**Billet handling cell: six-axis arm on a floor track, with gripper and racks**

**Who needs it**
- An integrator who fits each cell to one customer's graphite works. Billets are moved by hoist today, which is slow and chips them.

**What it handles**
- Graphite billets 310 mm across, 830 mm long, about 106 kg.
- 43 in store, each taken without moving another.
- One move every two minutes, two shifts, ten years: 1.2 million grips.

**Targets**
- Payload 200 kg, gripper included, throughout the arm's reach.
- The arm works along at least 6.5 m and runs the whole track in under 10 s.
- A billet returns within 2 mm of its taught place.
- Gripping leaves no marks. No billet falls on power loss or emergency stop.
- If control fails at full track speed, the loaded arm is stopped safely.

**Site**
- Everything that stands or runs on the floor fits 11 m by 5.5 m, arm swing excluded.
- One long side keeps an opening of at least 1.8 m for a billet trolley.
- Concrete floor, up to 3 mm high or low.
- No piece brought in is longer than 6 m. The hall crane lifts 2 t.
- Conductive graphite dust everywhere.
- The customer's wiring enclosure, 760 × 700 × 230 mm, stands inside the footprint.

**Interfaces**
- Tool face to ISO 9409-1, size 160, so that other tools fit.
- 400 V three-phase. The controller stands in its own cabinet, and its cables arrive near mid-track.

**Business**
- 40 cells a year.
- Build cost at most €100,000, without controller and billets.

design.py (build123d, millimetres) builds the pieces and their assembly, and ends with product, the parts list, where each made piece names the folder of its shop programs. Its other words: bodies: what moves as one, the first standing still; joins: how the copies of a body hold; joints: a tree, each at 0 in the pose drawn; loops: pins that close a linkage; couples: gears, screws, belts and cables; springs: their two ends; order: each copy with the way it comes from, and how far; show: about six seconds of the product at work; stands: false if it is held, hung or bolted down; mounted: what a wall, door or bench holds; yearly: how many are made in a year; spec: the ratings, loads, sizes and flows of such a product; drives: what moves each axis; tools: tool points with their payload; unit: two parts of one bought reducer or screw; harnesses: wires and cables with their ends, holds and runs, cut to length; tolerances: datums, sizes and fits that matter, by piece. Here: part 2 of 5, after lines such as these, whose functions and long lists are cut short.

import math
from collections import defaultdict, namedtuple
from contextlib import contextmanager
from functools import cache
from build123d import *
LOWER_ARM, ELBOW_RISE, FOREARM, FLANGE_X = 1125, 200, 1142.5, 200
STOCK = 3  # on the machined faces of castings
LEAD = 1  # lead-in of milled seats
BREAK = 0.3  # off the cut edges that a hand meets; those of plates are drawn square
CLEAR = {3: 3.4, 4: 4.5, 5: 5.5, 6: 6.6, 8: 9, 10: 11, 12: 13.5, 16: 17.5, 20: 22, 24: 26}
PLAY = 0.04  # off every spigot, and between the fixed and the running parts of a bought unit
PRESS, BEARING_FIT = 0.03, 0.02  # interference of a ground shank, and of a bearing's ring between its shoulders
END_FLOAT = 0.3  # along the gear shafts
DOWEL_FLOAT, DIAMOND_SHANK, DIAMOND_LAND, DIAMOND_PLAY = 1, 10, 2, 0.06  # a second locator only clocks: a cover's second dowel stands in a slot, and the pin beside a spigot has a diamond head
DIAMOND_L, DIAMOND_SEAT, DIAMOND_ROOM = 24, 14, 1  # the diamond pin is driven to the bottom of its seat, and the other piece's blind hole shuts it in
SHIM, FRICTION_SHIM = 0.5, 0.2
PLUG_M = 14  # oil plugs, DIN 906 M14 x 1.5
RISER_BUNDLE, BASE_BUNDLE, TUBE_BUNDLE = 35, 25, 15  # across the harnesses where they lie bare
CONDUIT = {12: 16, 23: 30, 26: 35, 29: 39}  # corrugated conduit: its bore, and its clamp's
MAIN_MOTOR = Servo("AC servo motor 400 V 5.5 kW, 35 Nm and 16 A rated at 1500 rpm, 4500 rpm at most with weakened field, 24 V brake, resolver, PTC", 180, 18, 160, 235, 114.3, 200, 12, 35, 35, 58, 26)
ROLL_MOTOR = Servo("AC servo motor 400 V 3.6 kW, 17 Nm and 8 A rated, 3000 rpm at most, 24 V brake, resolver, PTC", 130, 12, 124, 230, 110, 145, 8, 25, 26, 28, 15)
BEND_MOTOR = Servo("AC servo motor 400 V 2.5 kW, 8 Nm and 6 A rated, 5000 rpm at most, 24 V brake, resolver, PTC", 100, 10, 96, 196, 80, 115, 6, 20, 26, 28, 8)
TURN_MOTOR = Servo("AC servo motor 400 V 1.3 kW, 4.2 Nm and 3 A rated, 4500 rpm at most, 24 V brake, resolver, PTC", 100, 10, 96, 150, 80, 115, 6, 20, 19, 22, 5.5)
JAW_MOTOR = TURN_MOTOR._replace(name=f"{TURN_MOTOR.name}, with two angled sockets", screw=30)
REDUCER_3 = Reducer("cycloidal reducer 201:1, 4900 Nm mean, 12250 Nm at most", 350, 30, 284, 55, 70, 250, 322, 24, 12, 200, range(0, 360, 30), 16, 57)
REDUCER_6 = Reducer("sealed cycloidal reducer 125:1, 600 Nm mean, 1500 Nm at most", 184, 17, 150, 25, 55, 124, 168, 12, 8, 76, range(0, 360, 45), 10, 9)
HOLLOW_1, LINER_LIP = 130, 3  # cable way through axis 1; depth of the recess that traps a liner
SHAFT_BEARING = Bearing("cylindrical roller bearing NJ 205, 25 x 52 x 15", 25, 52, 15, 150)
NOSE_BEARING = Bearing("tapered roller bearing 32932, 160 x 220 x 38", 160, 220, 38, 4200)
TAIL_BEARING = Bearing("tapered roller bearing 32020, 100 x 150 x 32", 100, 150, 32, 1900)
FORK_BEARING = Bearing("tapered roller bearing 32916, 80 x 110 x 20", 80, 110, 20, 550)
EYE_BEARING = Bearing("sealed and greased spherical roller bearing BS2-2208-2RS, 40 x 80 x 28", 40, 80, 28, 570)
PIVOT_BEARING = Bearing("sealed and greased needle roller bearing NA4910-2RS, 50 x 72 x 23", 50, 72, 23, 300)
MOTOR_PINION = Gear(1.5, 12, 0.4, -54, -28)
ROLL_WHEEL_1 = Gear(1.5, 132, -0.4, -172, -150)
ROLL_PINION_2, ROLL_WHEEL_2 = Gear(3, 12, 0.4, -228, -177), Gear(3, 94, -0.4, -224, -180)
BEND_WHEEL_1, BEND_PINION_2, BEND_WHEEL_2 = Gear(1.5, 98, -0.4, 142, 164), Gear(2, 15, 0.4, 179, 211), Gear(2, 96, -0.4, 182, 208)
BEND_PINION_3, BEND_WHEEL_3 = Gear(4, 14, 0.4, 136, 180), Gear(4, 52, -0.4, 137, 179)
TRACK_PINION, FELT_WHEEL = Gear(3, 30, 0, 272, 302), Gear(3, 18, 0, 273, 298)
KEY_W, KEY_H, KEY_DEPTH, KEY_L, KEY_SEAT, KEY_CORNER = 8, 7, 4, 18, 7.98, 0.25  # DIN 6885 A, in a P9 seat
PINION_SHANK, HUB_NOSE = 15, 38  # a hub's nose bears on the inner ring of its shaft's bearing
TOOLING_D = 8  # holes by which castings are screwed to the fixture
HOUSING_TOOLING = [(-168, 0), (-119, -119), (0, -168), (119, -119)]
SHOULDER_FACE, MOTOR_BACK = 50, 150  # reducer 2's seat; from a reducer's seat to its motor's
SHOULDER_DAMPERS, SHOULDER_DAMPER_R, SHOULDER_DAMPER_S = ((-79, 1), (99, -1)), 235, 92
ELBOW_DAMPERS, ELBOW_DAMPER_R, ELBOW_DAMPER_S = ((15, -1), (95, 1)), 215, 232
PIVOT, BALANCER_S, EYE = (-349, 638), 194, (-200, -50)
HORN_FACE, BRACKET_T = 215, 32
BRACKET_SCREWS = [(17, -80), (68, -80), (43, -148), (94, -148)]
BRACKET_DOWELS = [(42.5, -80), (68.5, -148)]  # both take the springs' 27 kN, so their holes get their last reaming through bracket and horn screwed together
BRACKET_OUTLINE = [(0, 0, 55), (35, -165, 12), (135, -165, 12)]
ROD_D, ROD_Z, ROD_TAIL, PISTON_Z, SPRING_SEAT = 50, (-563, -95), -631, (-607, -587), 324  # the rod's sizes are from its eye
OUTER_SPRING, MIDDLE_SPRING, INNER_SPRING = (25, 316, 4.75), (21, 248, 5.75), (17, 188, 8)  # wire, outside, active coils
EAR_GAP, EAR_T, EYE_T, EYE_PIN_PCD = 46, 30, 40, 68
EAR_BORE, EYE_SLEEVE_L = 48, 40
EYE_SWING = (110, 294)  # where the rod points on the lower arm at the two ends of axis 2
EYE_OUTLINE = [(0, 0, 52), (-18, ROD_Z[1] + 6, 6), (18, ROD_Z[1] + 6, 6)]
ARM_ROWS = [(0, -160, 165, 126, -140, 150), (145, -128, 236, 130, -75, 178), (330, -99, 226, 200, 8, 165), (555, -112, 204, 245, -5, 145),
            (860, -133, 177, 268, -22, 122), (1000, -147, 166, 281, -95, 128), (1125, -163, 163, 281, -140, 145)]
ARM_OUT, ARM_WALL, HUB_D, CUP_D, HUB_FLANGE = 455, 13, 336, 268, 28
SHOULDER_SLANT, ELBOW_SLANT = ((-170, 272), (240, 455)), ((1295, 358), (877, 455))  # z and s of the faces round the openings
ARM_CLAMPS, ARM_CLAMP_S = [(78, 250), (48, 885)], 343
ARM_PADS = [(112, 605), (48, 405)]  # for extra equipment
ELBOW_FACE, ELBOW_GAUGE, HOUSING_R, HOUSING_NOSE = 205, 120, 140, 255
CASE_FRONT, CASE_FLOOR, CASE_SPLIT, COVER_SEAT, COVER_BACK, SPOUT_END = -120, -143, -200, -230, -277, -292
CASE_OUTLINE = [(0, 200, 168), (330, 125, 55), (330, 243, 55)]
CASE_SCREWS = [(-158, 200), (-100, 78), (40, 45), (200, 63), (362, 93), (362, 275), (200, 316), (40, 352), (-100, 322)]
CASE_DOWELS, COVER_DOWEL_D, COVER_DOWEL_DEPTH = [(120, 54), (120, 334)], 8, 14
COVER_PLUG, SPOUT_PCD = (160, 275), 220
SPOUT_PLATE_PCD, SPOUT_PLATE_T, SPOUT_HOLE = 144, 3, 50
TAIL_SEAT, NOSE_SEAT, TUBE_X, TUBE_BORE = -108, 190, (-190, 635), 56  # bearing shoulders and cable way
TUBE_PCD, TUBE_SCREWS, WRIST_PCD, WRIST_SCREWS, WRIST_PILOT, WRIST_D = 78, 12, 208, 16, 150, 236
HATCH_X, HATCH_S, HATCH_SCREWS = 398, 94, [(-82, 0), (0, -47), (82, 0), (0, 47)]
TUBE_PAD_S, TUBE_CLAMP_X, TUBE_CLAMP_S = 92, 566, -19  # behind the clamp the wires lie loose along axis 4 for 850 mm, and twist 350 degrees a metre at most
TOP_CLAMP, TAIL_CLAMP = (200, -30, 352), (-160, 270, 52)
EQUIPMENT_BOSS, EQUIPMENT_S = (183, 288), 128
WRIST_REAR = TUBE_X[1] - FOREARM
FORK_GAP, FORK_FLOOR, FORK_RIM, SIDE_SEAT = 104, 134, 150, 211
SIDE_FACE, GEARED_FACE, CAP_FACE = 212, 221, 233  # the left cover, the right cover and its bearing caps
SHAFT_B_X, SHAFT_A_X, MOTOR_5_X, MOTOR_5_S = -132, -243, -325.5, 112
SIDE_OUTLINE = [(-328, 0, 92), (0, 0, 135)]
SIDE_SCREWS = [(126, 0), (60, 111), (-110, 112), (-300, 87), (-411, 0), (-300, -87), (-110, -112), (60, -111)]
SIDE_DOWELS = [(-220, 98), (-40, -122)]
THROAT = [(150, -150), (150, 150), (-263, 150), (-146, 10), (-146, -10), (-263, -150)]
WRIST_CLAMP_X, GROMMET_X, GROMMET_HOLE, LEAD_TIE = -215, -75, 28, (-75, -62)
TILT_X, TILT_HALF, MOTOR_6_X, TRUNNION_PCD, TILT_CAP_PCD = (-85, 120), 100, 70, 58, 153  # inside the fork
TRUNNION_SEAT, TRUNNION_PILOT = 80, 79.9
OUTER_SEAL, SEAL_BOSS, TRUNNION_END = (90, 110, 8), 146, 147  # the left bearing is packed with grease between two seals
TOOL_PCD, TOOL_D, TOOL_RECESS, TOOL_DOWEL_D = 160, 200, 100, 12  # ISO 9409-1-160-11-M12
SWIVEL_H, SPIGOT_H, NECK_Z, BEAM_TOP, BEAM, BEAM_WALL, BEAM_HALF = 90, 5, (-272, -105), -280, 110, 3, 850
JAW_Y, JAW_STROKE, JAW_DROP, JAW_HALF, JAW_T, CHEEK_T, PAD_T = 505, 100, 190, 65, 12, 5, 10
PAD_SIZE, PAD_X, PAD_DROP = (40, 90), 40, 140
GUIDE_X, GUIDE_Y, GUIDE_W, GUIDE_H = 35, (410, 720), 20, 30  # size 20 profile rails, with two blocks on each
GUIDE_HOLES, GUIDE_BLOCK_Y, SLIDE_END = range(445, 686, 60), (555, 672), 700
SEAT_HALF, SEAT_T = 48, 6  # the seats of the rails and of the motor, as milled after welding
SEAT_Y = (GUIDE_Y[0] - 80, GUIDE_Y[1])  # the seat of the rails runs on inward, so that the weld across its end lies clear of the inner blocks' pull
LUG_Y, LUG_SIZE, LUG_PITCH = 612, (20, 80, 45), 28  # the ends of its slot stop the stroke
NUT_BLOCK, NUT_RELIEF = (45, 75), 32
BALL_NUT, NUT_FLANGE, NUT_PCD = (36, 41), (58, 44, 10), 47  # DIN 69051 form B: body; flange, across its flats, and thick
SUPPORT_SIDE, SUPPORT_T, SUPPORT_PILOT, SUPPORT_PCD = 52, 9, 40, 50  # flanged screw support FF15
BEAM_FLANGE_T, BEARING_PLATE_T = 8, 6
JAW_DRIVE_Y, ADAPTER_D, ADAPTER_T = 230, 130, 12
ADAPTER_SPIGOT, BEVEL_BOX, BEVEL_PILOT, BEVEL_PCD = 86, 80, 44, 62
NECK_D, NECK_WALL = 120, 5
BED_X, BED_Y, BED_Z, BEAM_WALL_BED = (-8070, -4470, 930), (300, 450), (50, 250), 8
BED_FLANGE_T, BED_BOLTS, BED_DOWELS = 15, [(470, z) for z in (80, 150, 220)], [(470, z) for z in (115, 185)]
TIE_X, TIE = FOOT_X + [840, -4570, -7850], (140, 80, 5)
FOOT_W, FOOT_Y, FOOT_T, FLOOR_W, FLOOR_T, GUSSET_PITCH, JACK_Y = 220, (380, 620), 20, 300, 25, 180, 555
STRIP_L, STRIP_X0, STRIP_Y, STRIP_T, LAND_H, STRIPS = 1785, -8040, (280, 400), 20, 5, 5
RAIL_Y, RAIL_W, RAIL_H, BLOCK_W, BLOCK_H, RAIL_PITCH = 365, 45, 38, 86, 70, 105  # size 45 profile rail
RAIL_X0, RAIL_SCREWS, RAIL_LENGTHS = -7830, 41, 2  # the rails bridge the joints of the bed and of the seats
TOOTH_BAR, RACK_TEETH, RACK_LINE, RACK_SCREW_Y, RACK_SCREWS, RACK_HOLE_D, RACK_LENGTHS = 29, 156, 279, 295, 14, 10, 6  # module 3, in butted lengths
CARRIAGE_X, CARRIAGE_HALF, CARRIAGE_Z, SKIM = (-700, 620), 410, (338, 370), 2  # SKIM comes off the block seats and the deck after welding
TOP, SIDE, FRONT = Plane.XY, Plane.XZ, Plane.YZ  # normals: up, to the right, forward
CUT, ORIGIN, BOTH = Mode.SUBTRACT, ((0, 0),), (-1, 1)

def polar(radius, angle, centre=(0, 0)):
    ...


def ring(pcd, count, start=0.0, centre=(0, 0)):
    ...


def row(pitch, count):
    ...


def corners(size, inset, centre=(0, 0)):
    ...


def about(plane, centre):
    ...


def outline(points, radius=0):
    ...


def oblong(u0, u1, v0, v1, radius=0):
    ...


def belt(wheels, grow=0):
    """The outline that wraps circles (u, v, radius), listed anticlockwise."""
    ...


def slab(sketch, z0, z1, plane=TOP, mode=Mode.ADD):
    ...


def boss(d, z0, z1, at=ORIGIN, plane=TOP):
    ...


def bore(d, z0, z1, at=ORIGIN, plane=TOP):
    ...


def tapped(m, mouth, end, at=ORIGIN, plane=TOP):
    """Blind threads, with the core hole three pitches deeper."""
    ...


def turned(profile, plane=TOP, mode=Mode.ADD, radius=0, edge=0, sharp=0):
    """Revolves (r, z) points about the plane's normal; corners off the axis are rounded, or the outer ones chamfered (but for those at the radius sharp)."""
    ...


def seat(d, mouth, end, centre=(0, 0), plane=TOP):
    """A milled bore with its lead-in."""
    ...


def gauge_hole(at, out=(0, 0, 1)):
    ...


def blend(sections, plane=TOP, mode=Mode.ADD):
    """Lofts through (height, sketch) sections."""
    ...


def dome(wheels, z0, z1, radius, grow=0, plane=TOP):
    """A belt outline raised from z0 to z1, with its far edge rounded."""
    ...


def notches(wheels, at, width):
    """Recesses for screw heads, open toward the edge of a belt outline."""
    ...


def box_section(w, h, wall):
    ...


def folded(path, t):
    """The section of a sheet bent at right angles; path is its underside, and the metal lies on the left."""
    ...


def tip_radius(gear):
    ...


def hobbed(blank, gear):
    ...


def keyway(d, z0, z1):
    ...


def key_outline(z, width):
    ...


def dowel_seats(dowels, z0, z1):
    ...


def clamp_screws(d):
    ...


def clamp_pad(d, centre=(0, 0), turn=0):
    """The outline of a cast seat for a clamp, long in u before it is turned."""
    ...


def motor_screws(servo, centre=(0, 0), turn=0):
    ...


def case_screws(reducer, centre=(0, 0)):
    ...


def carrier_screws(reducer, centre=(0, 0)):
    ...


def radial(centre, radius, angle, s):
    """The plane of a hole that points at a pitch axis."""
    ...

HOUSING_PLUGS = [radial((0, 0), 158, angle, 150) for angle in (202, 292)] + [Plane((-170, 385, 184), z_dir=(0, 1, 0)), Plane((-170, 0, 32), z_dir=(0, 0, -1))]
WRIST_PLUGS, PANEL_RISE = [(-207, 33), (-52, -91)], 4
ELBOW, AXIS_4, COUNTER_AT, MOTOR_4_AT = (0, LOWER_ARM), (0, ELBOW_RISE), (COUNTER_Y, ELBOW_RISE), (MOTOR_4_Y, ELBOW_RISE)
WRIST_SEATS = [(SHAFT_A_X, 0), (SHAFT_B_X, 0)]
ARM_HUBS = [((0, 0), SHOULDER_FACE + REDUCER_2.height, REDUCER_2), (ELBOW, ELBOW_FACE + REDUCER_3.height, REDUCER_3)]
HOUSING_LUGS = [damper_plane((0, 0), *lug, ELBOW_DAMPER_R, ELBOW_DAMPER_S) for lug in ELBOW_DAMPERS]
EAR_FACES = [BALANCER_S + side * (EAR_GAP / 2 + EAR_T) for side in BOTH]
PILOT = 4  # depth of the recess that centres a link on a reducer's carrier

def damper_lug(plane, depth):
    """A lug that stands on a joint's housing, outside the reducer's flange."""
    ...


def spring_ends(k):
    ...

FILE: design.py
def balancer_spring(k, wire, outside, _):
    z0, z1 = spring_ends(k)
    return make_ring(outside - 2 * wire, outside, z1 - z0)


def make_outer_spring():
    return balancer_spring(0, *OUTER_SPRING)


def make_middle_spring():
    return balancer_spring(1, *MIDDLE_SPRING)


def make_inner_spring():
    return balancer_spring(2, *INNER_SPRING)


def make_rod_eye():
    with BuildPart() as part:
        slab(belt(EYE_OUTLINE), -EYE_T / 2, EYE_T / 2)
        seat(EYE_BEARING.seat, EYE_T / 2, -EYE_BEARING.width / 2)
        bore(72, -EYE_T / 2, 0)
        tapped(24, -ROD_Z[1], -ROD_Z[1] - 36, plane=SIDE)
    return part.part


def eye_pin_blank():  # the bearing's inner ring lies between its shoulder and the sleeve
    inner, outer = EAR_FACES
    shoulder, (r, step) = BALANCER_S + EYE_BEARING.width / 2, [(d + BEARING_FIT) / 2 for d in (EYE_BEARING.bore, EAR_BORE)]
    with BuildPart() as part:
        turned([(0, inner + 1), (r, inner + 1), (r, shoulder), (step, shoulder), (step, outer), (42, outer), (42, outer + 8), (0, outer + 8)], edge=1)
    return part.part


def make_eye_pin():
    with BuildPart() as part:
        add(eye_pin_blank())
        bore(CLEAR[6], EAR_FACES[1], EAR_FACES[1] + 8, ring(EYE_PIN_PCD, 3, 180))
    return part.part


def pivot_bracket(side):
    with BuildPart() as part:
        slab(belt(BRACKET_OUTLINE), 0, side * BRACKET_T)
        chamfer(part.edges().group_by(Axis.Z)[-1 if side > 0 else 0], 3)
        seat(PIVOT_BEARING.seat, 0, side * (PIVOT_BEARING.width + 1))
        bore(62, 0, side * 25)
        bore(CLEAR[16], 0, side * BRACKET_T, BRACKET_SCREWS)
        bore(16, 0, side * BRACKET_T, BRACKET_DOWELS)
        bore(26, side * 15, side * BRACKET_T, BRACKET_SCREWS)
    return part.part


def make_right_pivot_bracket():
    return pivot_bracket(1)


def make_left_pivot_bracket():
    return pivot_bracket(-1)


# ================================================================ lower arm
def arm_body(wall):
    """The faceted beam and its two hubs, or with a wall the room inside the beam."""
    sections = []
    for k, (z, rear, front, inner, flat0, flat1) in enumerate(ARM_ROWS):
        out, z = ARM_OUT - wall, z + (4 * wall if k == 0 else -4 * wall if k == len(ARM_ROWS) - 1 else 0)
        points = [(rear + wall, -inner - wall), (rear + wall, 92 - out - wall / 2), (flat0 + wall / 2, -out), (flat1 - wall / 2, -out), (front - wall, 55 - out - wall / 2), (front - wall, -inner - wall)]
        sections.append((z, outline(points, 30 - wall)))
    with BuildPart() as part:
        blend(sections)
        if not wall:
            for centre, face, _ in ARM_HUBS:
                turned([(0, face - PILOT), (HUB_D / 2, face - PILOT), (HUB_D / 2, ARM_OUT - 22), (0, ARM_OUT - 22)], about(SIDE, centre), radius=8)
        for (z0, s0), (z1, s1) in (SHOULDER_SLANT, ELBOW_SLANT):
            z2, s2 = z1 + (z1 - z0) / 4, s1 + (s1 - s0) / 4
            slab(outline([(wall - s0, z0), (wall - s2, z2), (-600, z2), (-600, z0)]), -300, 300, FRONT, CUT)
    return part.part


@cache
def lower_arm_casting():
    with BuildPart() as part:
        add(arm_body(0))
        slab(belt([(*EYE, 50), (-110, -20, 82)]), EAR_FACES[0], EAR_FACES[1] + STOCK, SIDE)
        slab(oblong(-20, 20, 212, 262, 6), SHOULDER_DAMPER_S - 22, 185, SIDE)  # strikers for the dampers
        slab(oblong(-20, 20, LOWER_ARM - 240, LOWER_ARM - 190, 6), ELBOW_DAMPER_S - 20, 285, SIDE)
        add(arm_body(ARM_WALL), mode=CUT)
        with BuildSketch(SIDE.offset(BALANCER_S)):  # the gap between the ears
            with Locations((-200, -30)):
                Rectangle(300, 240)
            Circle(HUB_D / 2 + 1, mode=CUT)
            for angle in EYE_SWING:
                add(belt([(*EYE, 56), (*polar(-ROD_Z[1], angle, EYE), 30)]))
        extrude(amount=EAR_GAP / 2, both=True, mode=CUT)
        for centre, face, _ in ARM_HUBS:
            boss(CUP_D + 20, face, face + HUB_FLANGE + STOCK + 9, [centre], SIDE)
            turned([(0, face + HUB_FLANGE + STOCK), (CUP_D / 2, face + HUB_FLANGE + STOCK), (CUP_D / 2, 500), (0, 500)], about(SIDE, centre), CUT, 6)
        for (x, z), root in zip(ARM_CLAMPS, (185, 276)):
            slab(clamp_pad(CONDUIT[26], (x, z)), root, ARM_CLAMP_S, SIDE)  # clamp posts
            for u in row(70, 2):  # slots for the driver
                slab(belt([(x + u, z - 16, 16), (x + u, z + 16, 16)]), 420, 470, SIDE, CUT)
        slab(Pos(*ARM_CLAMPS[1]) * oblong(-13, 13, -34, -12, 6), ARM_OUT - 3, ARM_OUT + 5, SIDE, CUT)  # recess for a label
        for x, z in ARM_PADS:
            boss(36, ARM_OUT - 24, ARM_OUT + 4, [(x, z)], SIDE)
    return part.part


def make_lower_arm():
    with BuildPart() as part:
        add(lower_arm_casting())
        for centre, face, reducer in ARM_HUBS:
            seat(reducer.carrier, face - PILOT, face, centre, SIDE)
            bore(28, face + HUB_FLANGE, face + HUB_FLANGE + 5, carrier_screws(reducer, centre), SIDE)
            bore(CLEAR[16], face, face + HUB_FLANGE, carrier_screws(reducer, centre), SIDE)
        bore(86, EAR_FACES[1], 400, [EYE], SIDE)
        bore(EAR_BORE, *EAR_FACES, [EYE], SIDE)
        tapped(6, EAR_FACES[1], EAR_FACES[1] - 14, ring(EYE_PIN_PCD, 3, 180, EYE), SIDE)
        for x, z in ARM_CLAMPS:
            tapped(6, ARM_CLAMP_S, ARM_CLAMP_S - 12, [(x + u, z) for u in clamp_screws(CONDUIT[26])], SIDE)
        gauge_hole((0, -SHOULDER_DAMPER_S, 262))
        gauge = radial(ELBOW, HUB_D / 2, ELBOW_GAUGE, 292)
        gauge_hole(gauge.origin, gauge.z_dir)
    return part.part


# ================================================================ arm housing and forearm
def housing_barrel(wall):
    """The barrel round axis 4, flattened underneath for motor 3; with a wall, the room inside."""
    with BuildPart() as part:
        if wall:
            turned([(0, -160), (72, -160), (72, TAIL_SEAT - 3), (66, TAIL_SEAT - 3), (66, -95), (HOUSING_R - wall, -95), (HOUSING_R - wall, 165), (101, 178), (101, NOSE_SEAT + 3), (107, NOSE_SEAT + 3), (107, 270), (0, 270)], about(FRONT, AXIS_4), radius=2.5)
        else:
            turned([(0, CASE_FLOOR + 5), (HOUSING_R, CASE_FLOOR + 5), (HOUSING_R, 205), (126, HOUSING_NOSE + STOCK), (0, HOUSING_NOSE + STOCK)], about(FRONT, AXIS_4), radius=6)
        slab(outline([(-100 if wall else -150, 0), (150 + wall, 0), (150 + wall, 55), (105 + wall, 98 + wall), (-100 if wall else -150, 98 + wall)]), -150, 150, SIDE, CUT)
    return part.part


@cache
def arm_housing_casting():
    pad = ELBOW_FACE - MOTOR_BACK
    with BuildPart() as part:
        add(housing_barrel(0))
        add(dome(CASE_OUTLINE, CASE_SPLIT - STOCK, CASE_FRONT - 1, 10, plane=FRONT))
        slab(Pos(*MOTOR_4_AT) * oblong(-66, 66, -66, 66, 12), CASE_FLOOR + 5, CASE_FRONT + STOCK, FRONT)
        turned([(0, ELBOW_FACE + STOCK), (178, ELBOW_FACE + STOCK), (178, 168), (158, 160), (158, 140), (118, 80), (118, pad + 1), (0, pad + 1)], SIDE, radius=5)
        slab(oblong(-90, 90, -90, 90, 25), pad - STOCK, 80, SIDE)
        slab(outline([(-110, 60), (130, 40), (200, 170), (-110, 200)], 20), 60, 122, SIDE)
        for lug in HOUSING_LUGS:
            damper_lug(lug, 165)
        slab(outline([(100, -15), (240, -15), (240, 15), (150, 150), (100, 150)], 8), 116, 150, SIDE)
        slab(oblong(-100, 110, -60, 60, 15), 310, TOP_CLAMP[2])  # pad for extra equipment
        slab(oblong(5, 40, -52, 20, 6), TOP_CLAMP[2] - 2, TOP_CLAMP[2], mode=CUT)  # recess for a label
        slab(clamp_pad(CONDUIT[26], TOP_CLAMP[:2]), 318, TOP_CLAMP[2])
        slab(clamp_pad(CONDUIT[23], TAIL_CLAMP[:2], 90), TAIL_CLAMP[2], 76)
        slab(oblong(150, 215, 235, 275, 8), 100, 138, SIDE)
        boss(34, 88, EQUIPMENT_S, [EQUIPMENT_BOSS], SIDE)
        add(housing_barrel(12), mode=CUT)
        add(dome(CASE_OUTLINE, CASE_SPLIT - 10, CASE_FLOOR, 6, -20, FRONT), mode=CUT)
        bore(104, CASE_FLOOR - 5, CASE_FRONT + 10, [MOTOR_4_AT], FRONT)
        turned([(0, 220), (139, 220), (139, 186), (146, 178), (146, 146), (75, 83), (54, 83), (54, 40), (0, 40)], SIDE, CUT, 4)
    return part.part


def make_arm_housing():
    pad = ELBOW_FACE - MOTOR_BACK
    with BuildPart() as part:
        add(arm_housing_casting())
        bore(360, ELBOW_FACE, ELBOW_FACE + 5, plane=SIDE)
        seat(REDUCER_3.body, ELBOW_FACE, ELBOW_FACE - 26, plane=SIDE)
        tapped(12, ELBOW_FACE, ELBOW_FACE - 23, case_screws(REDUCER_3), SIDE)
        slab(oblong(-92, 92, -92, 92), pad, pad - 5, SIDE, CUT)
        seat(MAIN_MOTOR.spigot, pad, pad + 10, plane=SIDE)
        tapped(12, pad, pad + 21, motor_screws(MAIN_MOTOR), SIDE)
        slab(belt(CASE_OUTLINE, 5), CASE_SPLIT, CASE_SPLIT - 5, FRONT, CUT)
        tapped(8, CASE_SPLIT, CASE_SPLIT + 18, CASE_SCREWS, FRONT)
        bore(COVER_DOWEL_D, CASE_SPLIT, CASE_SPLIT + COVER_DOWEL_DEPTH, CASE_DOWELS, FRONT)
        seat(TAIL_BEARING.seat, CASE_FLOOR, TAIL_SEAT, AXIS_4, FRONT)
        seat(SHAFT_BEARING.seat, CASE_FLOOR, CASE_FLOOR + SHAFT_BEARING.width, COUNTER_AT, FRONT)
        bore(44, CASE_FLOOR, CASE_FLOOR + SHAFT_BEARING.width + 1, [COUNTER_AT], FRONT)
        bore(280, HOUSING_NOSE, HOUSING_NOSE + 5, [AXIS_4], FRONT)
        seat(NOSE_BEARING.seat, HOUSING_NOSE, NOSE_SEAT, AXIS_4, FRONT)
        slab(Pos(*MOTOR_4_AT) * oblong(-70, 70, -70, 70), CASE_FRONT, CASE_FRONT + 5, FRONT, CUT)
        seat(ROLL_MOTOR.spigot, CASE_FRONT, CASE_FRONT - 8, MOTOR_4_AT, FRONT)
        tapped(8, CASE_FRONT, CASE_FRONT - 15, motor_screws(ROLL_MOTOR, MOTOR_4_AT), FRONT)
        for lug in HOUSING_LUGS:
            tapped(10, 0, -18, plane=lug)
        tapped(6, TOP_CLAMP[2], TOP_CLAMP[2] - 12, [(TOP_CLAMP[0] + x, TOP_CLAMP[1]) for x in clamp_screws(CONDUIT[26])])
        tapped(6, TAIL_CLAMP[2], TAIL_CLAMP[2] + 12, [(TAIL_CLAMP[0], TAIL_CLAMP[1] + y) for y in clamp_screws(CONDUIT[23])])
        tapped(12, TOP_CLAMP[2], TOP_CLAMP[2] - 16, corners((170, 84), 0, (5, 0)))
        tapped(12, EQUIPMENT_S, EQUIPMENT_S - 16, [EQUIPMENT_BOSS], SIDE)
        bore(TOOLING_D, 150, ELBOW_FACE, HOUSING_TOOLING, SIDE)
        gauge = radial((0, 0), 178, ELBOW_GAUGE, 188)
        gauge_hole(gauge.origin, gauge.z_dir)
        gauge_hole((95, 0, TOP_CLAMP[2]))
        for plug in HOUSING_PLUGS:
            bore(PLUG_M, -24, 2, plane=plug)
    return part.part


@cache
def gear_cover_casting():
    with BuildPart() as part:
        add(dome(CASE_OUTLINE, CASE_SPLIT + STOCK, COVER_BACK, 24))
        turned([(0, COVER_BACK + 5), (88, COVER_BACK + 5), (84, SPOUT_END), (0, SPOUT_END)], about(TOP, AXIS_4), radius=4)
        blend([(CASE_SPLIT + 10, belt(CASE_OUTLINE, -17)), (COVER_BACK + 10, belt(CASE_OUTLINE, -28))], mode=CUT)
        bore(2 * tip_radius(ROLL_WHEEL_2) + 9, CASE_SPLIT + 10, ROLL_WHEEL_2.z0 - 4, [AXIS_4])
        boss(SHAFT_BEARING.outside + 24, COVER_BACK + 5, COVER_SEAT, [COUNTER_AT])
        boss(24, COVER_BACK + 5, COVER_BACK + 24, ring(SPOUT_PCD, 3, 0, AXIS_4))
        boss(172, COVER_BACK + 5, -250, [AXIS_4])
        bore(124, SPOUT_END, -240, [AXIS_4])
        bore(144, -259, -240, [AXIS_4])
        slab(notches(CASE_OUTLINE, CASE_SCREWS, 17), CASE_SPLIT - 47, COVER_BACK, mode=CUT)
        slab(oblong(190, 335, 125, 250, 12), COVER_BACK, COVER_BACK + 2, mode=CUT)  # recess for the rating plate
    return part.part


def make_gear_cover():
    with BuildPart() as part:
        add(gear_cover_casting())
        slab(belt(CASE_OUTLINE, 5), CASE_SPLIT, CASE_SPLIT + 5, mode=CUT)
        seat(SHAFT_BEARING.seat, COVER_SEAT, COVER_SEAT - SHAFT_BEARING.width - END_FLOAT, COUNTER_AT)
        bore(44, COVER_SEAT, COVER_SEAT - SHAFT_BEARING.width - 1, [COUNTER_AT])
        seat(150, -250, -262, AXIS_4)
        bore(CLEAR[8], CASE_SPLIT, COVER_BACK, CASE_SCREWS)
        bore(14, CASE_SPLIT - 45, COVER_BACK, CASE_SCREWS)
        dowel_seats(CASE_DOWELS, CASE_SPLIT, CASE_SPLIT - COVER_DOWEL_DEPTH)
        tapped(8, COVER_BACK, COVER_BACK + 12, ring(SPOUT_PCD, 3, 0, AXIS_4))  # for a guide of process cables
        bore(PLUG_M, COVER_BACK, COVER_BACK + 10, [COVER_PLUG])
        tapped(5, SPOUT_END, SPOUT_END + 11, SPOUT_SCREWS)
    return part.part


SPOUT_SCREWS = ring(SPOUT_PLATE_PCD, 4, 45, AXIS_4)


def make_spout_plate():  # closes the spout, and carries the end of the conduit
    with BuildPart() as part:
        boss(158, -SPOUT_PLATE_T, 0, [AXIS_4])
        bore(SPOUT_HOLE, -SPOUT_PLATE_T, 0, [AXIS_4])
        bore(CLEAR[5], -SPOUT_PLATE_T, 0, SPOUT_SCREWS)
    return part.part


HATCH = [(HATCH_X - 38, 0, 58), (HATCH_X + 38, 0, 58)]


@cache
def forearm_casting():  # z along axis 4; the hatch faces -y
    (x0, x1), r = TUBE_X, WRIST_D / 2
    with BuildPart() as part:
        turned([(0, x0 - STOCK), (53, x0 - STOCK), (53, -100), (60, 100), (83, 182), (83, 225), (93, 225), (93, 262), (88, 270), (88, 500), (91, 506), (91, 520), (88, 526), (88, 607), (r + STOCK, 607), (r + STOCK, x1 + STOCK), (78, x1 + STOCK), (78, x1 + 8), (0, x1 + 8)])
        slab(belt([(v, u, size) for u, v, size in HATCH]), 40, HATCH_S + STOCK, SIDE)
        slab(belt([(0, TUBE_CLAMP_X + x, 23) for x in row(18, 2)]), 70, TUBE_PAD_S, SIDE)
        turned([(0, -220), (TUBE_BORE / 2, -220), (TUBE_BORE / 2, -140), (40, -100), (47, 100), (66, 200), (77, 280), (77, 500), (80, 506), (80, 520), (77, 526), (77, 580), (62, 605), (62, 670), (0, 670)], mode=CUT, radius=6)
        slab(belt([(v, u, size) for u, v, size in HATCH], -22), 30, 110, SIDE, CUT)
        slab(clamp_pad(TUBE_BUNDLE, (0, TUBE_CLAMP_X)), -80, TUBE_CLAMP_S, SIDE)  # clamp post
    return part.part


FOREARM_TAIL = [(20, TUBE_X[0]), (49, TUBE_X[0]), (TAIL_BEARING.journal / 2, TUBE_X[0] + 1), (TAIL_BEARING.journal / 2, TAIL_SEAT + 2), (56, TAIL_SEAT + 8)]
FOREARM_NOSE = [(NOSE_BEARING.journal / 2, 168), (NOSE_BEARING.journal / 2, NOSE_SEAT + NOSE_BEARING.width), (89, NOSE_SEAT + NOSE_BEARING.width), (90, 231), (90, 268)]
FOREARM_RIM = [(WRIST_D / 2 - BREAK, TUBE_X[1]), (WRIST_D / 2, TUBE_X[1] - BREAK), (WRIST_D / 2, 610 + BREAK), (WRIST_D / 2 - BREAK, 610)]
FOREARM_FLANGE = [(55, TUBE_X[1] + 5), (73.9, TUBE_X[1] + 5), ((WRIST_PILOT - PLAY) / 2, TUBE_X[1] + 4), ((WRIST_PILOT - PLAY) / 2, TUBE_X[1]), *FOREARM_RIM, (94, 610), (94, 605)]
WRIST_DOWEL = polar(WRIST_PCD / 2, 90)
TUBE_CLAMP_SCREWS = [(u, TUBE_CLAMP_X) for u in clamp_screws(TUBE_BUNDLE)]


def make_forearm():
    with BuildPart() as part:
        add(forearm_casting())
        turned(FOREARM_TAIL + [(56, -200), (20, -200)], mode=CUT)
        turned(FOREARM_NOSE + [(100, 268), (100, 168)], mode=CUT)
        turned(FOREARM_FLANGE + [(130, 605), (130, 650), (55, 650)], mode=CUT)
        tapped(10, TUBE_X[0], TUBE_X[0] + 20, ring(TUBE_PCD, TUBE_SCREWS))
        bore(CLEAR[10], 610, TUBE_X[1], ring(WRIST_PCD, WRIST_SCREWS, 180 / WRIST_SCREWS))
        bore(10, TUBE_X[1] + DIAMOND_SEAT - DIAMOND_L - DIAMOND_ROOM, TUBE_X[1], [polar(WRIST_PCD / 2, 180)])
        slab(oblong(-70, 70, 290, 500), HATCH_S, HATCH_S + 5, SIDE, CUT)
        tapped(6, HATCH_S, HATCH_S - 11, [(v, HATCH_X + u) for u, v in HATCH_SCREWS], SIDE)
        tapped(6, TUBE_CLAMP_S, TUBE_CLAMP_S - 12, TUBE_CLAMP_SCREWS, SIDE)
        bore(PLUG_M, 70, TUBE_PAD_S, TUBE_CLAMP_SCREWS, SIDE)  # for those screws and their driver
        gauge_hole((-90, 0, HOUSING_NOSE + 6), (-1, 0, 0))
    return part.part


def make_hatch():
    with BuildPart() as part:
        slab(belt(HATCH, -2), 0, 3)
        bore(CLEAR[6], 0, 3, [(HATCH_X + u, v) for u, v in HATCH_SCREWS])
    return part.part


# ================================================================ gears of axes 4 and 5, and of the track
def motor_pinion_blank():
    gear, shank = MOTOR_PINION, (PINION_SHANK + PRESS) / 2
    with BuildPart() as part:
        turned([(0, gear.z0), (tip_radius(gear), gear.z0), (tip_radius(gear), gear.z1), (shank, gear.z1), (shank, 0), (0, 0)], edge=0.5, sharp=tip_radius(gear))
    return part.part


def make_motor_pinion():
    return hobbed(motor_pinion_blank(), MOTOR_PINION)


class Shaft(namedtuple("Shaft", "pinion wheel shoulders hub seat shrink")):  # shoulders: between its bearings; hub, seat and shrink: where its wheel sits, on what diameter, and how tight
    ends = property(lambda self: (self.shoulders[0] - SHAFT_BEARING.width, self.shoulders[1] + SHAFT_BEARING.width))
    body = property(lambda self: self.seat + BEARING_FIT)
    hub_bore = property(lambda self: round(self.body - self.shrink, 2))


# Each hub is twice its seat across. Without their keys the fits carry 500, 330 and 870 Nm, of 345, 120 and 780 at peak, at hoop stresses of 130, 105 and 190 MPa
COUNTERSHAFT = Shaft(ROLL_PINION_2, ROLL_WHEEL_1, (COVER_SEAT, CASE_FLOOR), (ROLL_PINION_2.z1, CASE_FLOOR - 1), 30, 0.03)
SHAFT_A = Shaft(BEND_PINION_2, BEND_WHEEL_1, (FORK_FLOOR, SIDE_SEAT), (FORK_FLOOR, BEND_PINION_2.z0), 25, 0.02)
SHAFT_B = Shaft(BEND_PINION_3, BEND_WHEEL_2, (FORK_FLOOR, SIDE_SEAT), (BEND_PINION_3.z1, SIDE_SEAT - 1), 30, 0.05)

def shaft_blank(shaft):
    gear, (z0, z1) = shaft.pinion, shaft.ends
    with BuildPart() as part:
        turned([(0, z0), (SHAFT_BEARING.journal / 2, z0), (SHAFT_BEARING.journal / 2, z1), (0, z1)], edge=0.5)
        turned([(0, gear.z0), (tip_radius(gear), gear.z0), (tip_radius(gear), gear.z1), (0, gear.z1)])
        if shaft.seat > SHAFT_BEARING.bore:
            boss(shaft.body, *shaft.shoulders)
    return part.part


def pinion_shaft(shaft):
    with BuildPart() as part:
        add(hobbed(shaft_blank(shaft), shaft.pinion))
        slab(key_outline(sum(shaft.hub) / 2, KEY_SEAT), shaft.seat / 2 - KEY_DEPTH, shaft.seat, FRONT, CUT)
    return part.part


def wheel_blank(shaft):
    gear, (z0, z1), r, hub = shaft.wheel, shaft.hub, shaft.hub_bore / 2, shaft.seat
    nose = [(HUB_NOSE / 2, z0), (HUB_NOSE / 2, z0 + 2), (hub, z0 + 2)] if z0 == shaft.shoulders[0] else [(hub, z0)]
    with BuildPart() as part:
        turned([(r, z0), *nose, (hub, gear.z0), (tip_radius(gear), gear.z0), (tip_radius(gear), gear.z1), (hub, gear.z1), (hub, z1), (r, z1)], edge=0.5, sharp=tip_radius(gear))
    return part.part


def keyed_wheel(shaft):
    with BuildPart() as part:
        add(hobbed(wheel_blank(shaft), shaft.wheel))
        keyway(shaft.seat, *shaft.hub)
    return part.part


def make_roll_countershaft():
    return pinion_shaft(COUNTERSHAFT)


def make_roll_first_wheel():
    return keyed_wheel(COUNTERSHAFT)


def make_bend_first_shaft():
    return pinion_shaft(SHAFT_A)


def make_bend_first_wheel():
    return keyed_wheel(SHAFT_A)


def make_bend_second_shaft():
    return pinion_shaft(SHAFT_B)


def make_bend_second_wheel():
    return keyed_wheel(SHAFT_B)


ROLL_WEB, ROLL_FACE, ROLL_SLEEVE = TUBE_X[0] - 18, TUBE_X[0] - FRICTION_SHIM, TAIL_SEAT - TAIL_BEARING.width - SHIM


def roll_wheel_blank():  # its sleeve preloads the forearm's bearings through a shim, and its collar runs in the cover's seal
    gear, tip, sleeve = ROLL_WHEEL_2, tip_radius(ROLL_WHEEL_2), ROLL_SLEEVE
    with BuildPart() as part:
        turned([(31, ROLL_FACE), (31, TUBE_X[0] - LINER_LIP), (26, TUBE_X[0] - LINER_LIP), (26, ROLL_WEB), (52, ROLL_WEB), (52, -268), (60, -268), (60, gear.z0), (tip, gear.z0), (tip, gear.z1), (57, gear.z1), (57, sleeve), (50.02, sleeve), (50.02, ROLL_FACE)], edge=0.5, sharp=tip)
    return part.part


def make_roll_wheel():
    with BuildPart() as part:
        add(hobbed(roll_wheel_blank(), ROLL_WHEEL_2))
        bore(CLEAR[10], ROLL_WEB, TUBE_X[0], ring(TUBE_PCD, TUBE_SCREWS))
    return part.part


def make_forearm_liner():  # keeps the twisting harness off the wheel's bore and screw heads
    lip = 0.3 - LINER_LIP
    with BuildPart() as part:
        turned([(22, -35), (25.8, -35), (25.8, lip), (30.5, lip), (30.5, 0), (22, 0)], edge=1)
    return part.part


BEND_HUB = TILT_HALF - PILOT + FRICTION_SHIM
PILOT_STEP = [(TRUNNION_PILOT / 2, TILT_HALF + 1), (FORK_BEARING.journal / 2, TILT_HALF + 2)]


def bend_wheel_blank():  # its hub is the right trunnion
    gear, tip = BEND_WHEEL_3, tip_radius(BEND_WHEEL_3)
    with BuildPart() as part:
        turned([(0, BEND_HUB), (TRUNNION_PILOT / 2, BEND_HUB), *PILOT_STEP, (FORK_BEARING.journal / 2, FORK_FLOOR), (46, FORK_FLOOR), (46, gear.z0), (tip, gear.z0), (tip, gear.z1), (82, gear.z1), (82, 160), (0, 160)], edge=0.5, sharp=tip)
    return part.part


def make_bend_wheel():
    with BuildPart() as part:
        add(hobbed(bend_wheel_blank(), BEND_WHEEL_3))
        bore(CLEAR[10], TILT_HALF - PILOT, 160, ring(TRUNNION_PCD, 8))
    return part.part


def make_trunnion():  # hollow, for the leads of motor 6
    with BuildPart() as part:
        turned([(20, TILT_HALF - PILOT), (TRUNNION_PILOT / 2, TILT_HALF - PILOT), *PILOT_STEP, (FORK_BEARING.journal / 2, FORK_FLOOR + SHIM), (OUTER_SEAL[0] / 2, FORK_FLOOR + SHIM), (OUTER_SEAL[0] / 2, TRUNNION_END), (20, TRUNNION_END)], edge=1)
        bore(CLEAR[8], TILT_HALF - PILOT, TRUNNION_END, ring(TRUNNION_PCD, 6, 30))
    return part.part


def track_pinion_blank():
    gear = TRACK_PINION
    with BuildPart() as part:
        turned([(15, gear.z0), (tip_radius(gear), gear.z0), (tip_radius(gear), gear.z1), (28, gear.z1), (28, 320), (15, 320)], edge=0.5, sharp=tip_radius(gear))
    return part.part


def make_track_pinion():
    with BuildPart() as part:
        add(hobbed(track_pinion_blank(), TRACK_PINION))
        keyway(30, TRACK_PINION.z0, 320)
    return part.part


def make_pinion_washer():
    with BuildPart() as part:
        boss(45, -5, 0)
        bore(CLEAR[12], -5, 0)
    return part.part


# ================================================================ wrist
@cache
def wrist_body_casting():
    skin = [(-480, 114, 114, 110), (-410, 132, 120, 70), (-200, 136, 128, 45), (0, 136, 133, 28)]
    room = [(-475, 66, 66, 62), (-410, 108, 108, 55), (-252, 108, 114, 35), (-190, 100, 42, 30)]
    with BuildPart() as part:
        blend([(x, oblong(-w, w, -h, h, r)) for x, w, h, r in skin], FRONT)
        turned([(0, WRIST_REAR - STOCK), (WRIST_D / 2, WRIST_REAR - STOCK), (WRIST_D / 2, -472), (0, -472)], FRONT, radius=2)
        slab(belt(SIDE_OUTLINE), -FORK_RIM - STOCK, FORK_RIM + STOCK, SIDE)
        slab(outline(THROAT, 12), -FORK_GAP, FORK_GAP, SIDE, CUT)
        blend([(x, oblong(-w, w, -h, h, r)) for x, w, h, r in room], FRONT, CUT)
        bore(128, WRIST_REAR - 10, -470, plane=FRONT)
        for side in BOTH:
            add(dome(SIDE_OUTLINE, side * 170, side * FORK_FLOOR, 3, -17, SIDE), mode=CUT)
        boss(OUTER_SEAL[1] + 18, 2 - FORK_FLOOR, -SEAL_BOSS, plane=SIDE)
        bore(94, -FORK_RIM, FORK_RIM, plane=SIDE)
        bore(74, 0, FORK_RIM, [(MOTOR_5_X, 0)], SIDE)
        bore(142, 0, -FORK_RIM, [(MOTOR_5_X, 0)], SIDE)  # motor 5 goes in from the left
    return part.part


def make_wrist_body():
    motor = (MOTOR_5_X, 0)
    with BuildPart() as part:
        add(wrist_body_casting())
        bore(250, WRIST_REAR, WRIST_REAR - 5, plane=FRONT)
        seat(WRIST_PILOT, WRIST_REAR, WRIST_REAR + 6, plane=FRONT)
        tapped(10, WRIST_REAR, WRIST_REAR + 18, ring(WRIST_PCD, WRIST_SCREWS, 180 / WRIST_SCREWS), FRONT)
        bore(10, WRIST_REAR, WRIST_REAR + DIAMOND_SEAT, [WRIST_DOWEL], FRONT)
        for side in BOTH:
            slab(belt(SIDE_OUTLINE, 5), side * FORK_RIM, side * (FORK_RIM + 5), SIDE, CUT)
            tapped(6, side * FORK_RIM, side * (FORK_RIM - 12), SIDE_SCREWS, SIDE)
            seat(FORK_BEARING.seat, FORK_FLOOR if side > 0 else -SEAL_BOSS, side * (FORK_FLOOR - FORK_BEARING.width), plane=SIDE)
        bore(100, -FORK_FLOOR, FORK_FLOOR, plane=SIDE)
        for at in WRIST_SEATS:
            seat(SHAFT_BEARING.seat, FORK_FLOOR, FORK_FLOOR - SHAFT_BEARING.width, at, SIDE)
            bore(44, FORK_FLOOR, FORK_FLOOR - SHAFT_BEARING.width - 1, [at], SIDE)
        bore(COVER_DOWEL_D, FORK_RIM, FORK_RIM - COVER_DOWEL_DEPTH, SIDE_DOWELS, SIDE)
        bore(138, 60, MOTOR_5_S, [motor], SIDE)
        seat(BEND_MOTOR.spigot, MOTOR_5_S, MOTOR_5_S + 8, motor, SIDE)
        tapped(6, MOTOR_5_S, MOTOR_5_S + 12, motor_screws(BEND_MOTOR, motor), SIDE)
        tapped(6, -FORK_FLOOR, 12 - FORK_FLOOR, [(WRIST_CLAMP_X, z) for z in clamp_screws(CONDUIT[12])], SIDE)
        tapped(5, -FORK_FLOOR, 8 - FORK_FLOOR, [LEAD_TIE], SIDE)
        gauge_hole((0, FORK_GAP + 15, SIDE_OUTLINE[1][2]))
    return part.part


@cache
def side_cover_casting(geared):
    face = GEARED_FACE if geared else SIDE_FACE
    with BuildPart() as part:
        add(dome(SIDE_OUTLINE, FORK_RIM - STOCK, face, 30))
        add(dome([(SIDE_OUTLINE[0][0], 0, 52), (0, 0, 78)], face - 5, face + PANEL_RISE, 3))
        for x, r in ((SHAFT_A_X, 36), (SHAFT_B_X, 44), (0, 68)) if geared else ():  # bearing caps
            turned([(0, face - 2), (r, face - 2), (r - 2, CAP_FACE), (0, CAP_FACE)], about(TOP, (x, 0)), radius=3)
        add(dome(SIDE_OUTLINE, FORK_RIM - 10, face - 8, 14, -21), mode=CUT)
        slab(notches(SIDE_OUTLINE, SIDE_SCREWS, 14), FORK_RIM + 22, face, mode=CUT)
        if geared:
            bore(2 * tip_radius(BEND_WHEEL_2) + 7, FORK_RIM - 10, SIDE_SEAT, [(SHAFT_B_X, 0)])
            bore(110, SIDE_SEAT, CAP_FACE - 12)
            boss(32, face - 6, face + PANEL_RISE, WRIST_PLUGS[1:])
            boss(SHAFT_BEARING.outside + 18, SIDE_SEAT, face - 4, WRIST_SEATS)
            bore(40, SIDE_SEAT, SIDE_SEAT + 14, WRIST_SEATS)
    return part.part


def side_cover(geared):
    with BuildPart() as part:
        add(side_cover_casting(geared))
        slab(belt(SIDE_OUTLINE, 5), FORK_RIM - 5, FORK_RIM, mode=CUT)
        bore(CLEAR[6], FORK_RIM, CAP_FACE, SIDE_SCREWS)
        bore(11, FORK_RIM + 20, CAP_FACE, SIDE_SCREWS)
        if geared:
            for at in WRIST_SEATS:
                seat(SHAFT_BEARING.seat, SIDE_SEAT, SIDE_SEAT + SHAFT_BEARING.width + END_FLOAT, at)
                bore(44, SIDE_SEAT, SIDE_SEAT + SHAFT_BEARING.width + 1, [at])
            dowel_seats(SIDE_DOWELS, FORK_RIM, FORK_RIM + COVER_DOWEL_DEPTH)
            bore(PLUG_M, SIDE_SEAT, CAP_FACE, WRIST_PLUGS)
        else:
            bore(GROMMET_HOLE, FORK_RIM, CAP_FACE, [(GROMMET_X, 0)])
    return part.part


def make_right_wrist_cover():
    return side_cover(True)


def make_left_wrist_cover():
    return side_cover(False)


@cache
def tilt_housing_casting():
    x0, x1 = TILT_X
    with BuildPart() as part:
        turned([(0, x0 - STOCK), (84, x0 - STOCK), (84, 55), (93, 85), (93, x1 + STOCK), (0, x1 + STOCK)], FRONT, radius=2)
        turned([(0, -TILT_HALF), (60, -TILT_HALF), (72, -50), (72, 50), (60, TILT_HALF), (0, TILT_HALF)], SIDE, radius=5)
        turned([(0, -100), (69, -100), (69, MOTOR_6_X - STOCK), (37, MOTOR_6_X - STOCK), (37, 90), (72, 90), (72, 140), (0, 140)], FRONT, CUT, 2)
        bore(40, -TILT_HALF, 0, plane=SIDE)
    return part.part


def make_tilt_housing():
    x0, x1 = TILT_X
    with BuildPart() as part:
        add(tilt_housing_casting())
        bore(200, x1, x1 + 5, plane=FRONT)
        seat(REDUCER_6.body, x1, x1 - 26, plane=FRONT)
        tapped(8, x1, x1 - 18, case_screws(REDUCER_6), FRONT)
        bore(200, x0, x0 - 5, plane=FRONT)
        tapped(5, x0, x0 + 11, ring(TILT_CAP_PCD, 4, 45), FRONT)
        bore(134, 60, MOTOR_6_X, plane=FRONT)
        seat(TURN_MOTOR.spigot, MOTOR_6_X, MOTOR_6_X + 8, plane=FRONT)
        tapped(6, MOTOR_6_X, MOTOR_6_X + 12, motor_screws(TURN_MOTOR), FRONT)
        for side in BOTH:
            seat(TRUNNION_SEAT, side * TILT_HALF, side * (TILT_HALF - PILOT), plane=SIDE)
        tapped(10, TILT_HALF - PILOT, TILT_HALF - PILOT - 18, ring(TRUNNION_PCD, 8), SIDE)
        tapped(8, PILOT - TILT_HALF, PILOT - TILT_HALF + 16, ring(TRUNNION_PCD, 6, 30), SIDE)
        gauge_hole((0, 0, 84))
        gauge_hole((91, 0, 93))
    return part.part


def make_tilt_cap():
    with BuildPart() as part:
        boss(166, 0, 3)
        bore(CLEAR[5], 0, 3, ring(TILT_CAP_PCD, 4, 45))
    return part.part


DISC_T = FLANGE_X - TILT_X[1] - REDUCER_6.height


def tool_disc_blank():
    with BuildPart() as part:
        turned([(0, -DISC_T), (62.02, -DISC_T), (62.02, -DISC_T - PILOT), (72, -DISC_T - PILOT), (TOOL_D / 2, -20), (TOOL_D / 2, 0), (TOOL_RECESS / 2, 0), (TOOL_RECESS / 2, -16), (0, -16)], edge=1)
    return part.part


def make_tool_disc():  # ISO 9409-1-160-11-M12
    with BuildPart() as part:
        add(tool_disc_blank())
        bore(CLEAR[10], -DISC_T, 0, carrier_screws(REDUCER_6))
        bore(12, -30, 0, ring(TOOL_PCD, 12)[1:])
        gauge_hole((0, TOOL_D / 2, -10), (0, 1, 0))
        bore(TOOL_DOWEL_D, -DIAMOND_SEAT, 0, ring(TOOL_PCD, 1))
    return part.part


# ================================================================ gripper
BEAM_BOTTOM = BEAM_TOP - BEAM
BEAM_AXIS = BEAM_TOP - BEAM / 2
GUIDE_Z, ADAPTER_Z = BEAM_BOTTOM - SEAT_T, (BEAM_AXIS + BEVEL_BOX / 2, BEAM_TOP + SEAT_T, BEAM_TOP + SEAT_T + ADAPTER_T)  # the adapter's faces: on the gearbox, on its seat, under the motor
SLIDE_Z = (GUIDE_Z - GUIDE_H - JAW_T + SKIM, GUIDE_Z - GUIDE_H)
LUG_TOP, NUT_FACE, ADAPTER_FLOOR = SLIDE_Z[1] + LUG_SIZE[2], LUG_Y + LUG_SIZE[1] / 2, ADAPTER_Z[2] - 11
LUG_SLOT = (NUT_FACE - LUG_SIZE[1] - JAW_STROKE, NUT_FACE)
LUG_SLOT_W, LUG_SCREWS = LUG_SIZE[0] + 4, [(0, LUG_Y + y) for y in row(LUG_PITCH, 3)]
GUIDE_SCREWS = [(side * GUIDE_X, y) for side in BOTH for y in GUIDE_HOLES]
JAW_BLOCK_SCREWS = [(x, y) for x in row(32, 2) for y in row(36, 2)]
SLIDE_SCREWS = [(side * GUIDE_X + u, y + v) for side in BOTH for y in GUIDE_BLOCK_Y for u, v in JAW_BLOCK_SCREWS]
NECK_SCREWS = [polar(TOOL_PCD / 2, angle) for angle in (30, 150, 180, 210, 330)]  # those that a driver reaches beside the beam
END_SCREWS = corners((130, 90), 0)


TORQUE_Z = FLANGE_X - TILT_X[1] - REDUCER_6.plate
TORQUE_ARM, TORQUE_SCREWS = [(105, -30), (105, TORQUE_Z - 3), (68, TORQUE_Z - 3)], [(x, -22) for x in row(36, 2)]
TORQUE_FOOT, PORT_FACE = [polar(REDUCER_6.case_pcd / 2, 90 + side * 15) for side in BOTH], 110


def make_torque_arm():  # keeps the swivel's stator from turning
    with BuildPart() as part:
        slab(folded(TORQUE_ARM[::-1], 3), -30, 30, FRONT)
        bore(REDUCER_6.body + 2, TORQUE_Z - 3, TORQUE_Z)
        bore(CLEAR[8], TORQUE_Z - 3, TORQUE_Z, TORQUE_FOOT)
        bore(CLEAR[6], -100, -120, TORQUE_SCREWS, SIDE)
    return part.part


def make_neck_flange():  # ISO 9409-1-160, with its spigot and dowel; faced after welding
    t, r = -SWIVEL_H - NECK_Z[1], (TOOL_RECESS - PLAY) / 2
    with BuildPart() as part:
        turned([(30, 0), (TOOL_D / 2, 0), (TOOL_D / 2, t), (r, t), (r, t + SPIGOT_H - LEAD), (r - LEAD, t + SPIGOT_H), (30, t + SPIGOT_H)])
        bore(CLEAR[12], 0, t, NECK_SCREWS)
        bore(TOOL_DOWEL_D, t - DIAMOND_SHANK, t, ring(TOOL_PCD, 1))
    return part.part


def make_neck():
    with BuildPart() as part:
        boss(NECK_D, *NECK_Z)
        bore(NECK_D - 2 * NECK_WALL, *NECK_Z)
    return part.part


def make_neck_rib():
    with BuildPart() as part:
        slab(outline([(NECK_D / 2, NECK_Z[0]), (125, NECK_Z[0]), (125, NECK_Z[0] + 15), (95, NECK_Z[1]), (NECK_D / 2, NECK_Z[1])]), -3, 3)
    return part.part


def make_saddle():
    with BuildPart() as part:
        slab(oblong(-70, 70, -135, 135, 15), BEAM_TOP, NECK_Z[0])
        bore(90, BEAM_TOP, NECK_Z[0])
        bore(18, BEAM_TOP, NECK_Z[0], NECK_SCREWS)  # for the driver
    return part.part


def make_gripper_beam():
    with BuildPart() as part:
        slab(Pos(0, BEAM_AXIS) * box_section(BEAM, BEAM, BEAM_WALL), -BEAM_HALF, BEAM_HALF, SIDE)
        for side in BOTH:
            slab(belt([(0, side * y, LUG_SLOT_W / 2) for y in LUG_SLOT]), BEAM_BOTTOM, BEAM_BOTTOM + BEAM_WALL, mode=CUT)
            bore(5, BEAM_BOTTOM, BEAM_BOTTOM + BEAM_WALL, [(x, side * y) for x, y in GUIDE_SCREWS])
        bore(ADAPTER_SPIGOT + 2, BEAM_TOP - BEAM_WALL, BEAM_TOP, [(0, JAW_DRIVE_Y)])
        bore(CLEAR[JAW_MOTOR.m], BEAM_TOP - BEAM_WALL, BEAM_TOP, motor_screws(JAW_MOTOR, (0, JAW_DRIVE_Y)))
    return part.part


def guide_seat_outline():
    return oblong(-SEAT_HALF, SEAT_HALF, *SEAT_Y, 4) - oblong(-LUG_SLOT_W / 2, LUG_SLOT_W / 2, *LUG_SLOT, 1.5)


def make_guide_seat():  # both are milled in one set-up once the beam is welded; the land between the rails aligns them
    with BuildPart() as part:
        slab(guide_seat_outline(), GUIDE_Z - SKIM, BEAM_BOTTOM)
        for side in BOTH:
            slab(oblong(*sorted((side * (GUIDE_X - GUIDE_W / 2), side * SEAT_HALF)), *SEAT_Y), GUIDE_Z - SKIM, GUIDE_Z, mode=CUT)
        bore(5, GUIDE_Z, BEAM_BOTTOM, GUIDE_SCREWS)
    return part.part


def motor_seat_outline():
    return oblong(-SEAT_HALF - 1, SEAT_HALF + 1, -60, 60, 4)


def make_motor_seat():  # faced, bored and tapped once the beam is welded
    with BuildPart() as part:
        slab(motor_seat_outline(), 0, SEAT_T)
        seat(ADAPTER_SPIGOT, SEAT_T, 0)
        bore(JAW_MOTOR.m, 0, SEAT_T, motor_screws(JAW_MOTOR))
    return part.part


def motor_adapter_blank():  # the bevel gearbox hangs from it inside the beam
    (z0, z1, z2), r = ADAPTER_Z, (ADAPTER_SPIGOT - PLAY) / 2
    with BuildPart() as part:
        turned([(BEVEL_PILOT / 2, z0), (r, z0), (r, z1), (ADAPTER_D / 2, z1), (ADAPTER_D / 2, z2), (JAW_MOTOR.spigot / 2, z2), (JAW_MOTOR.spigot / 2, ADAPTER_FLOOR), (BEVEL_PILOT / 2, ADAPTER_FLOOR)], edge=0.5)
    return part.part


def make_motor_adapter():
    with BuildPart() as part:
        add(motor_adapter_blank())
        bore(CLEAR[6], ADAPTER_Z[0], ADAPTER_FLOOR, ring(BEVEL_PCD, 4, 45))
        bore(CLEAR[JAW_MOTOR.m], *ADAPTER_Z[1:], motor_screws(JAW_MOTOR))
    return part.part


def beam_end():
    return oblong(-73, 73, -61, 61, 6)


def make_beam_flange():
    half = BEAM / 2 - BEAM_WALL
    with BuildPart() as part:
        slab(beam_end(), 0, BEAM_FLANGE_T)
        slab(oblong(-half, half, -half, half, BEAM_WALL), 0, BEAM_FLANGE_T, mode=CUT)
        bore(6, 0, BEAM_FLANGE_T, END_SCREWS)
    return part.part


def make_bearing_plate():  # tightened with the jaws open, so that the screw finds its own line
    with BuildPart() as part:
        slab(beam_end(), 0, BEARING_PLATE_T)
        bore(CLEAR[6], 0, BEARING_PLATE_T, END_SCREWS)
        bore(SUPPORT_PILOT + 0.2, 0, BEARING_PLATE_T)
        bore(5, 0, BEARING_PLATE_T, ring(SUPPORT_PCD, 4, 45))
    return part.part


def jaw_slide_outline():
    return oblong(-JAW_HALF, JAW_HALF, JAW_Y + PAD_T, SLIDE_END, 6)


def make_jaw_slide():  # its top is faced for the guide blocks and the lug once the jaw is welded
    with BuildPart() as part:
        slab(jaw_slide_outline(), *SLIDE_Z)
        bore(CLEAR[5], *SLIDE_Z, SLIDE_SCREWS)
        bore(CLEAR[10], *SLIDE_Z, LUG_SCREWS)
    return part.part


def jaw_notch():
    return belt([(0, -JAW_DROP, 16), (0, -115, 16)])


def make_jaw_plate():
    half = [(JAW_HALF - 12, -JAW_DROP), (JAW_HALF, 12 - JAW_DROP), (JAW_HALF, 0)]
    with BuildPart() as part:
        slab(outline(half + [(-x, z) for x, z in half[::-1]]), 0, JAW_T)
        slab(jaw_notch(), 0, JAW_T, mode=CUT)
    return part.part


def make_jaw_cheek():
    with BuildPart() as part:
        slab(outline([(0, 0), (0, 15 - JAW_DROP), (110, 15 - JAW_DROP), (155, -110), (155, 0)]), -CHEEK_T / 2, CHEEK_T / 2)
    return part.part


def make_jaw_lug():  # bright bar, clamped between slide and nut block; the play in its holes lets the nut line up with its screw
    with BuildPart() as part:
        with Locations((0, LUG_Y, LUG_TOP)):
            Box(*LUG_SIZE, align=(Align.CENTER, Align.CENTER, Align.MAX))
        bore(CLEAR[10], SLIDE_Z[1], LUG_TOP, LUG_SCREWS)
    return part.part


def make_nut_block():  # z along the screw, inward from the face that the nut's flange pushes on
    (w, h), foot = NUT_BLOCK, LUG_TOP - BEAM_AXIS
    with BuildPart() as part:
        slab(oblong(-w / 2, w / 2, foot, foot + h), 0, LUG_SIZE[1])
        seat(BALL_NUT[0], 0, BALL_NUT[1] + 1)
        bore(NUT_RELIEF, 0, LUG_SIZE[1])
        tapped(6, 0, 12, ring(NUT_PCD, 4, 45))
        tapped(10, -foot, -foot - 17, [(0, NUT_FACE - y) for _, y in LUG_SCREWS], SIDE)
    return part.part


def make_jaw_pad():
    u, v = (size / 2 for size in PAD_SIZE)
    with BuildPart() as part:
        slab(oblong(-u, u, -v, v, 10), 0, PAD_T)
    return part.part


# ================================================================ track bed
STRIP_TOP = BED_Z[1] + STRIP_T
TIE_TOP = BED_Z[0] + TIE[1]
SEAT_HOLES = row(RAIL_PITCH, STRIP_L // RAIL_PITCH)
LAND_Y = (RACK_LINE - TRACK_PINION.module + TOOTH_BAR, RAIL_Y - RAIL_W / 2)
RAIL_HOLES = [(x, RAIL_Y) for x in row(RAIL_PITCH, RAIL_SCREWS)]
RACK_HOLES = [(x, RACK_SCREW_Y) for x in row(RAIL_PITCH, RACK_SCREWS)]
JACK_SCREW, ANCHOR = (45, JACK_Y), (-35, JACK_Y)


def bed_beam(length):
    with BuildPart() as part:
        slab(box_section(BED_Y[1] - BED_Y[0], BED_Z[1] - BED_Z[0], BEAM_WALL_BED), BED_FLANGE_T, length - BED_FLANGE_T, FRONT)
    return part.part


def make_long_bed_beam():
    return bed_beam(BED_X[2] - BED_X[1])


def make_short_bed_beam():
    return bed_beam(BED_X[1] - BED_X[0])


def make_bed_flange():
    with BuildPart() as part:
        slab(oblong(BED_Y[0] - 10, 492, BED_Z[0] - 5, BED_Z[1], 4), -BED_FLANGE_T / 2, BED_FLANGE_T / 2)
        bore(CLEAR[16], -10, 10, BED_BOLTS + [(sum(BED_Y) / 2, sum(BED_Z) / 2)])  # the middle hole vents the beam
        bore(16, -10, 10, BED_DOWELS)  # reamed with the modules bolted together
    return part.part


def make_end_plate():
    with BuildPart() as part:
        half = [(492, 45), (492, 250), (450, 280), (290, 280), (290, TIE_TOP + 10)]
        slab(outline(half + [(-y, z) for y, z in half[::-1]], 6), 0, BED_FLANGE_T)
        bore(CLEAR[16], 0, BED_FLANGE_T, [(side * y, z) for side in BOTH for y, z in BED_BOLTS])
        bore(CLEAR[16], 0, BED_FLANGE_T, [(y, 80) for y in row(240, 2)])  # for lifting shackles
    return part.part


def make_bed_tie():
    with BuildPart() as part:
        slab(box_section(*TIE), -BED_Y[0], BED_Y[0], SIDE)
    return part.part


def make_foot_plate():
    with BuildPart() as part:
        slab(oblong(-FOOT_W / 2, FOOT_W / 2, *FOOT_Y, 6), 0, FOOT_T)
        bore(20, 0, FOOT_T, [JACK_SCREW])
        bore(CLEAR[20], 0, FOOT_T, [ANCHOR])
    return part.part
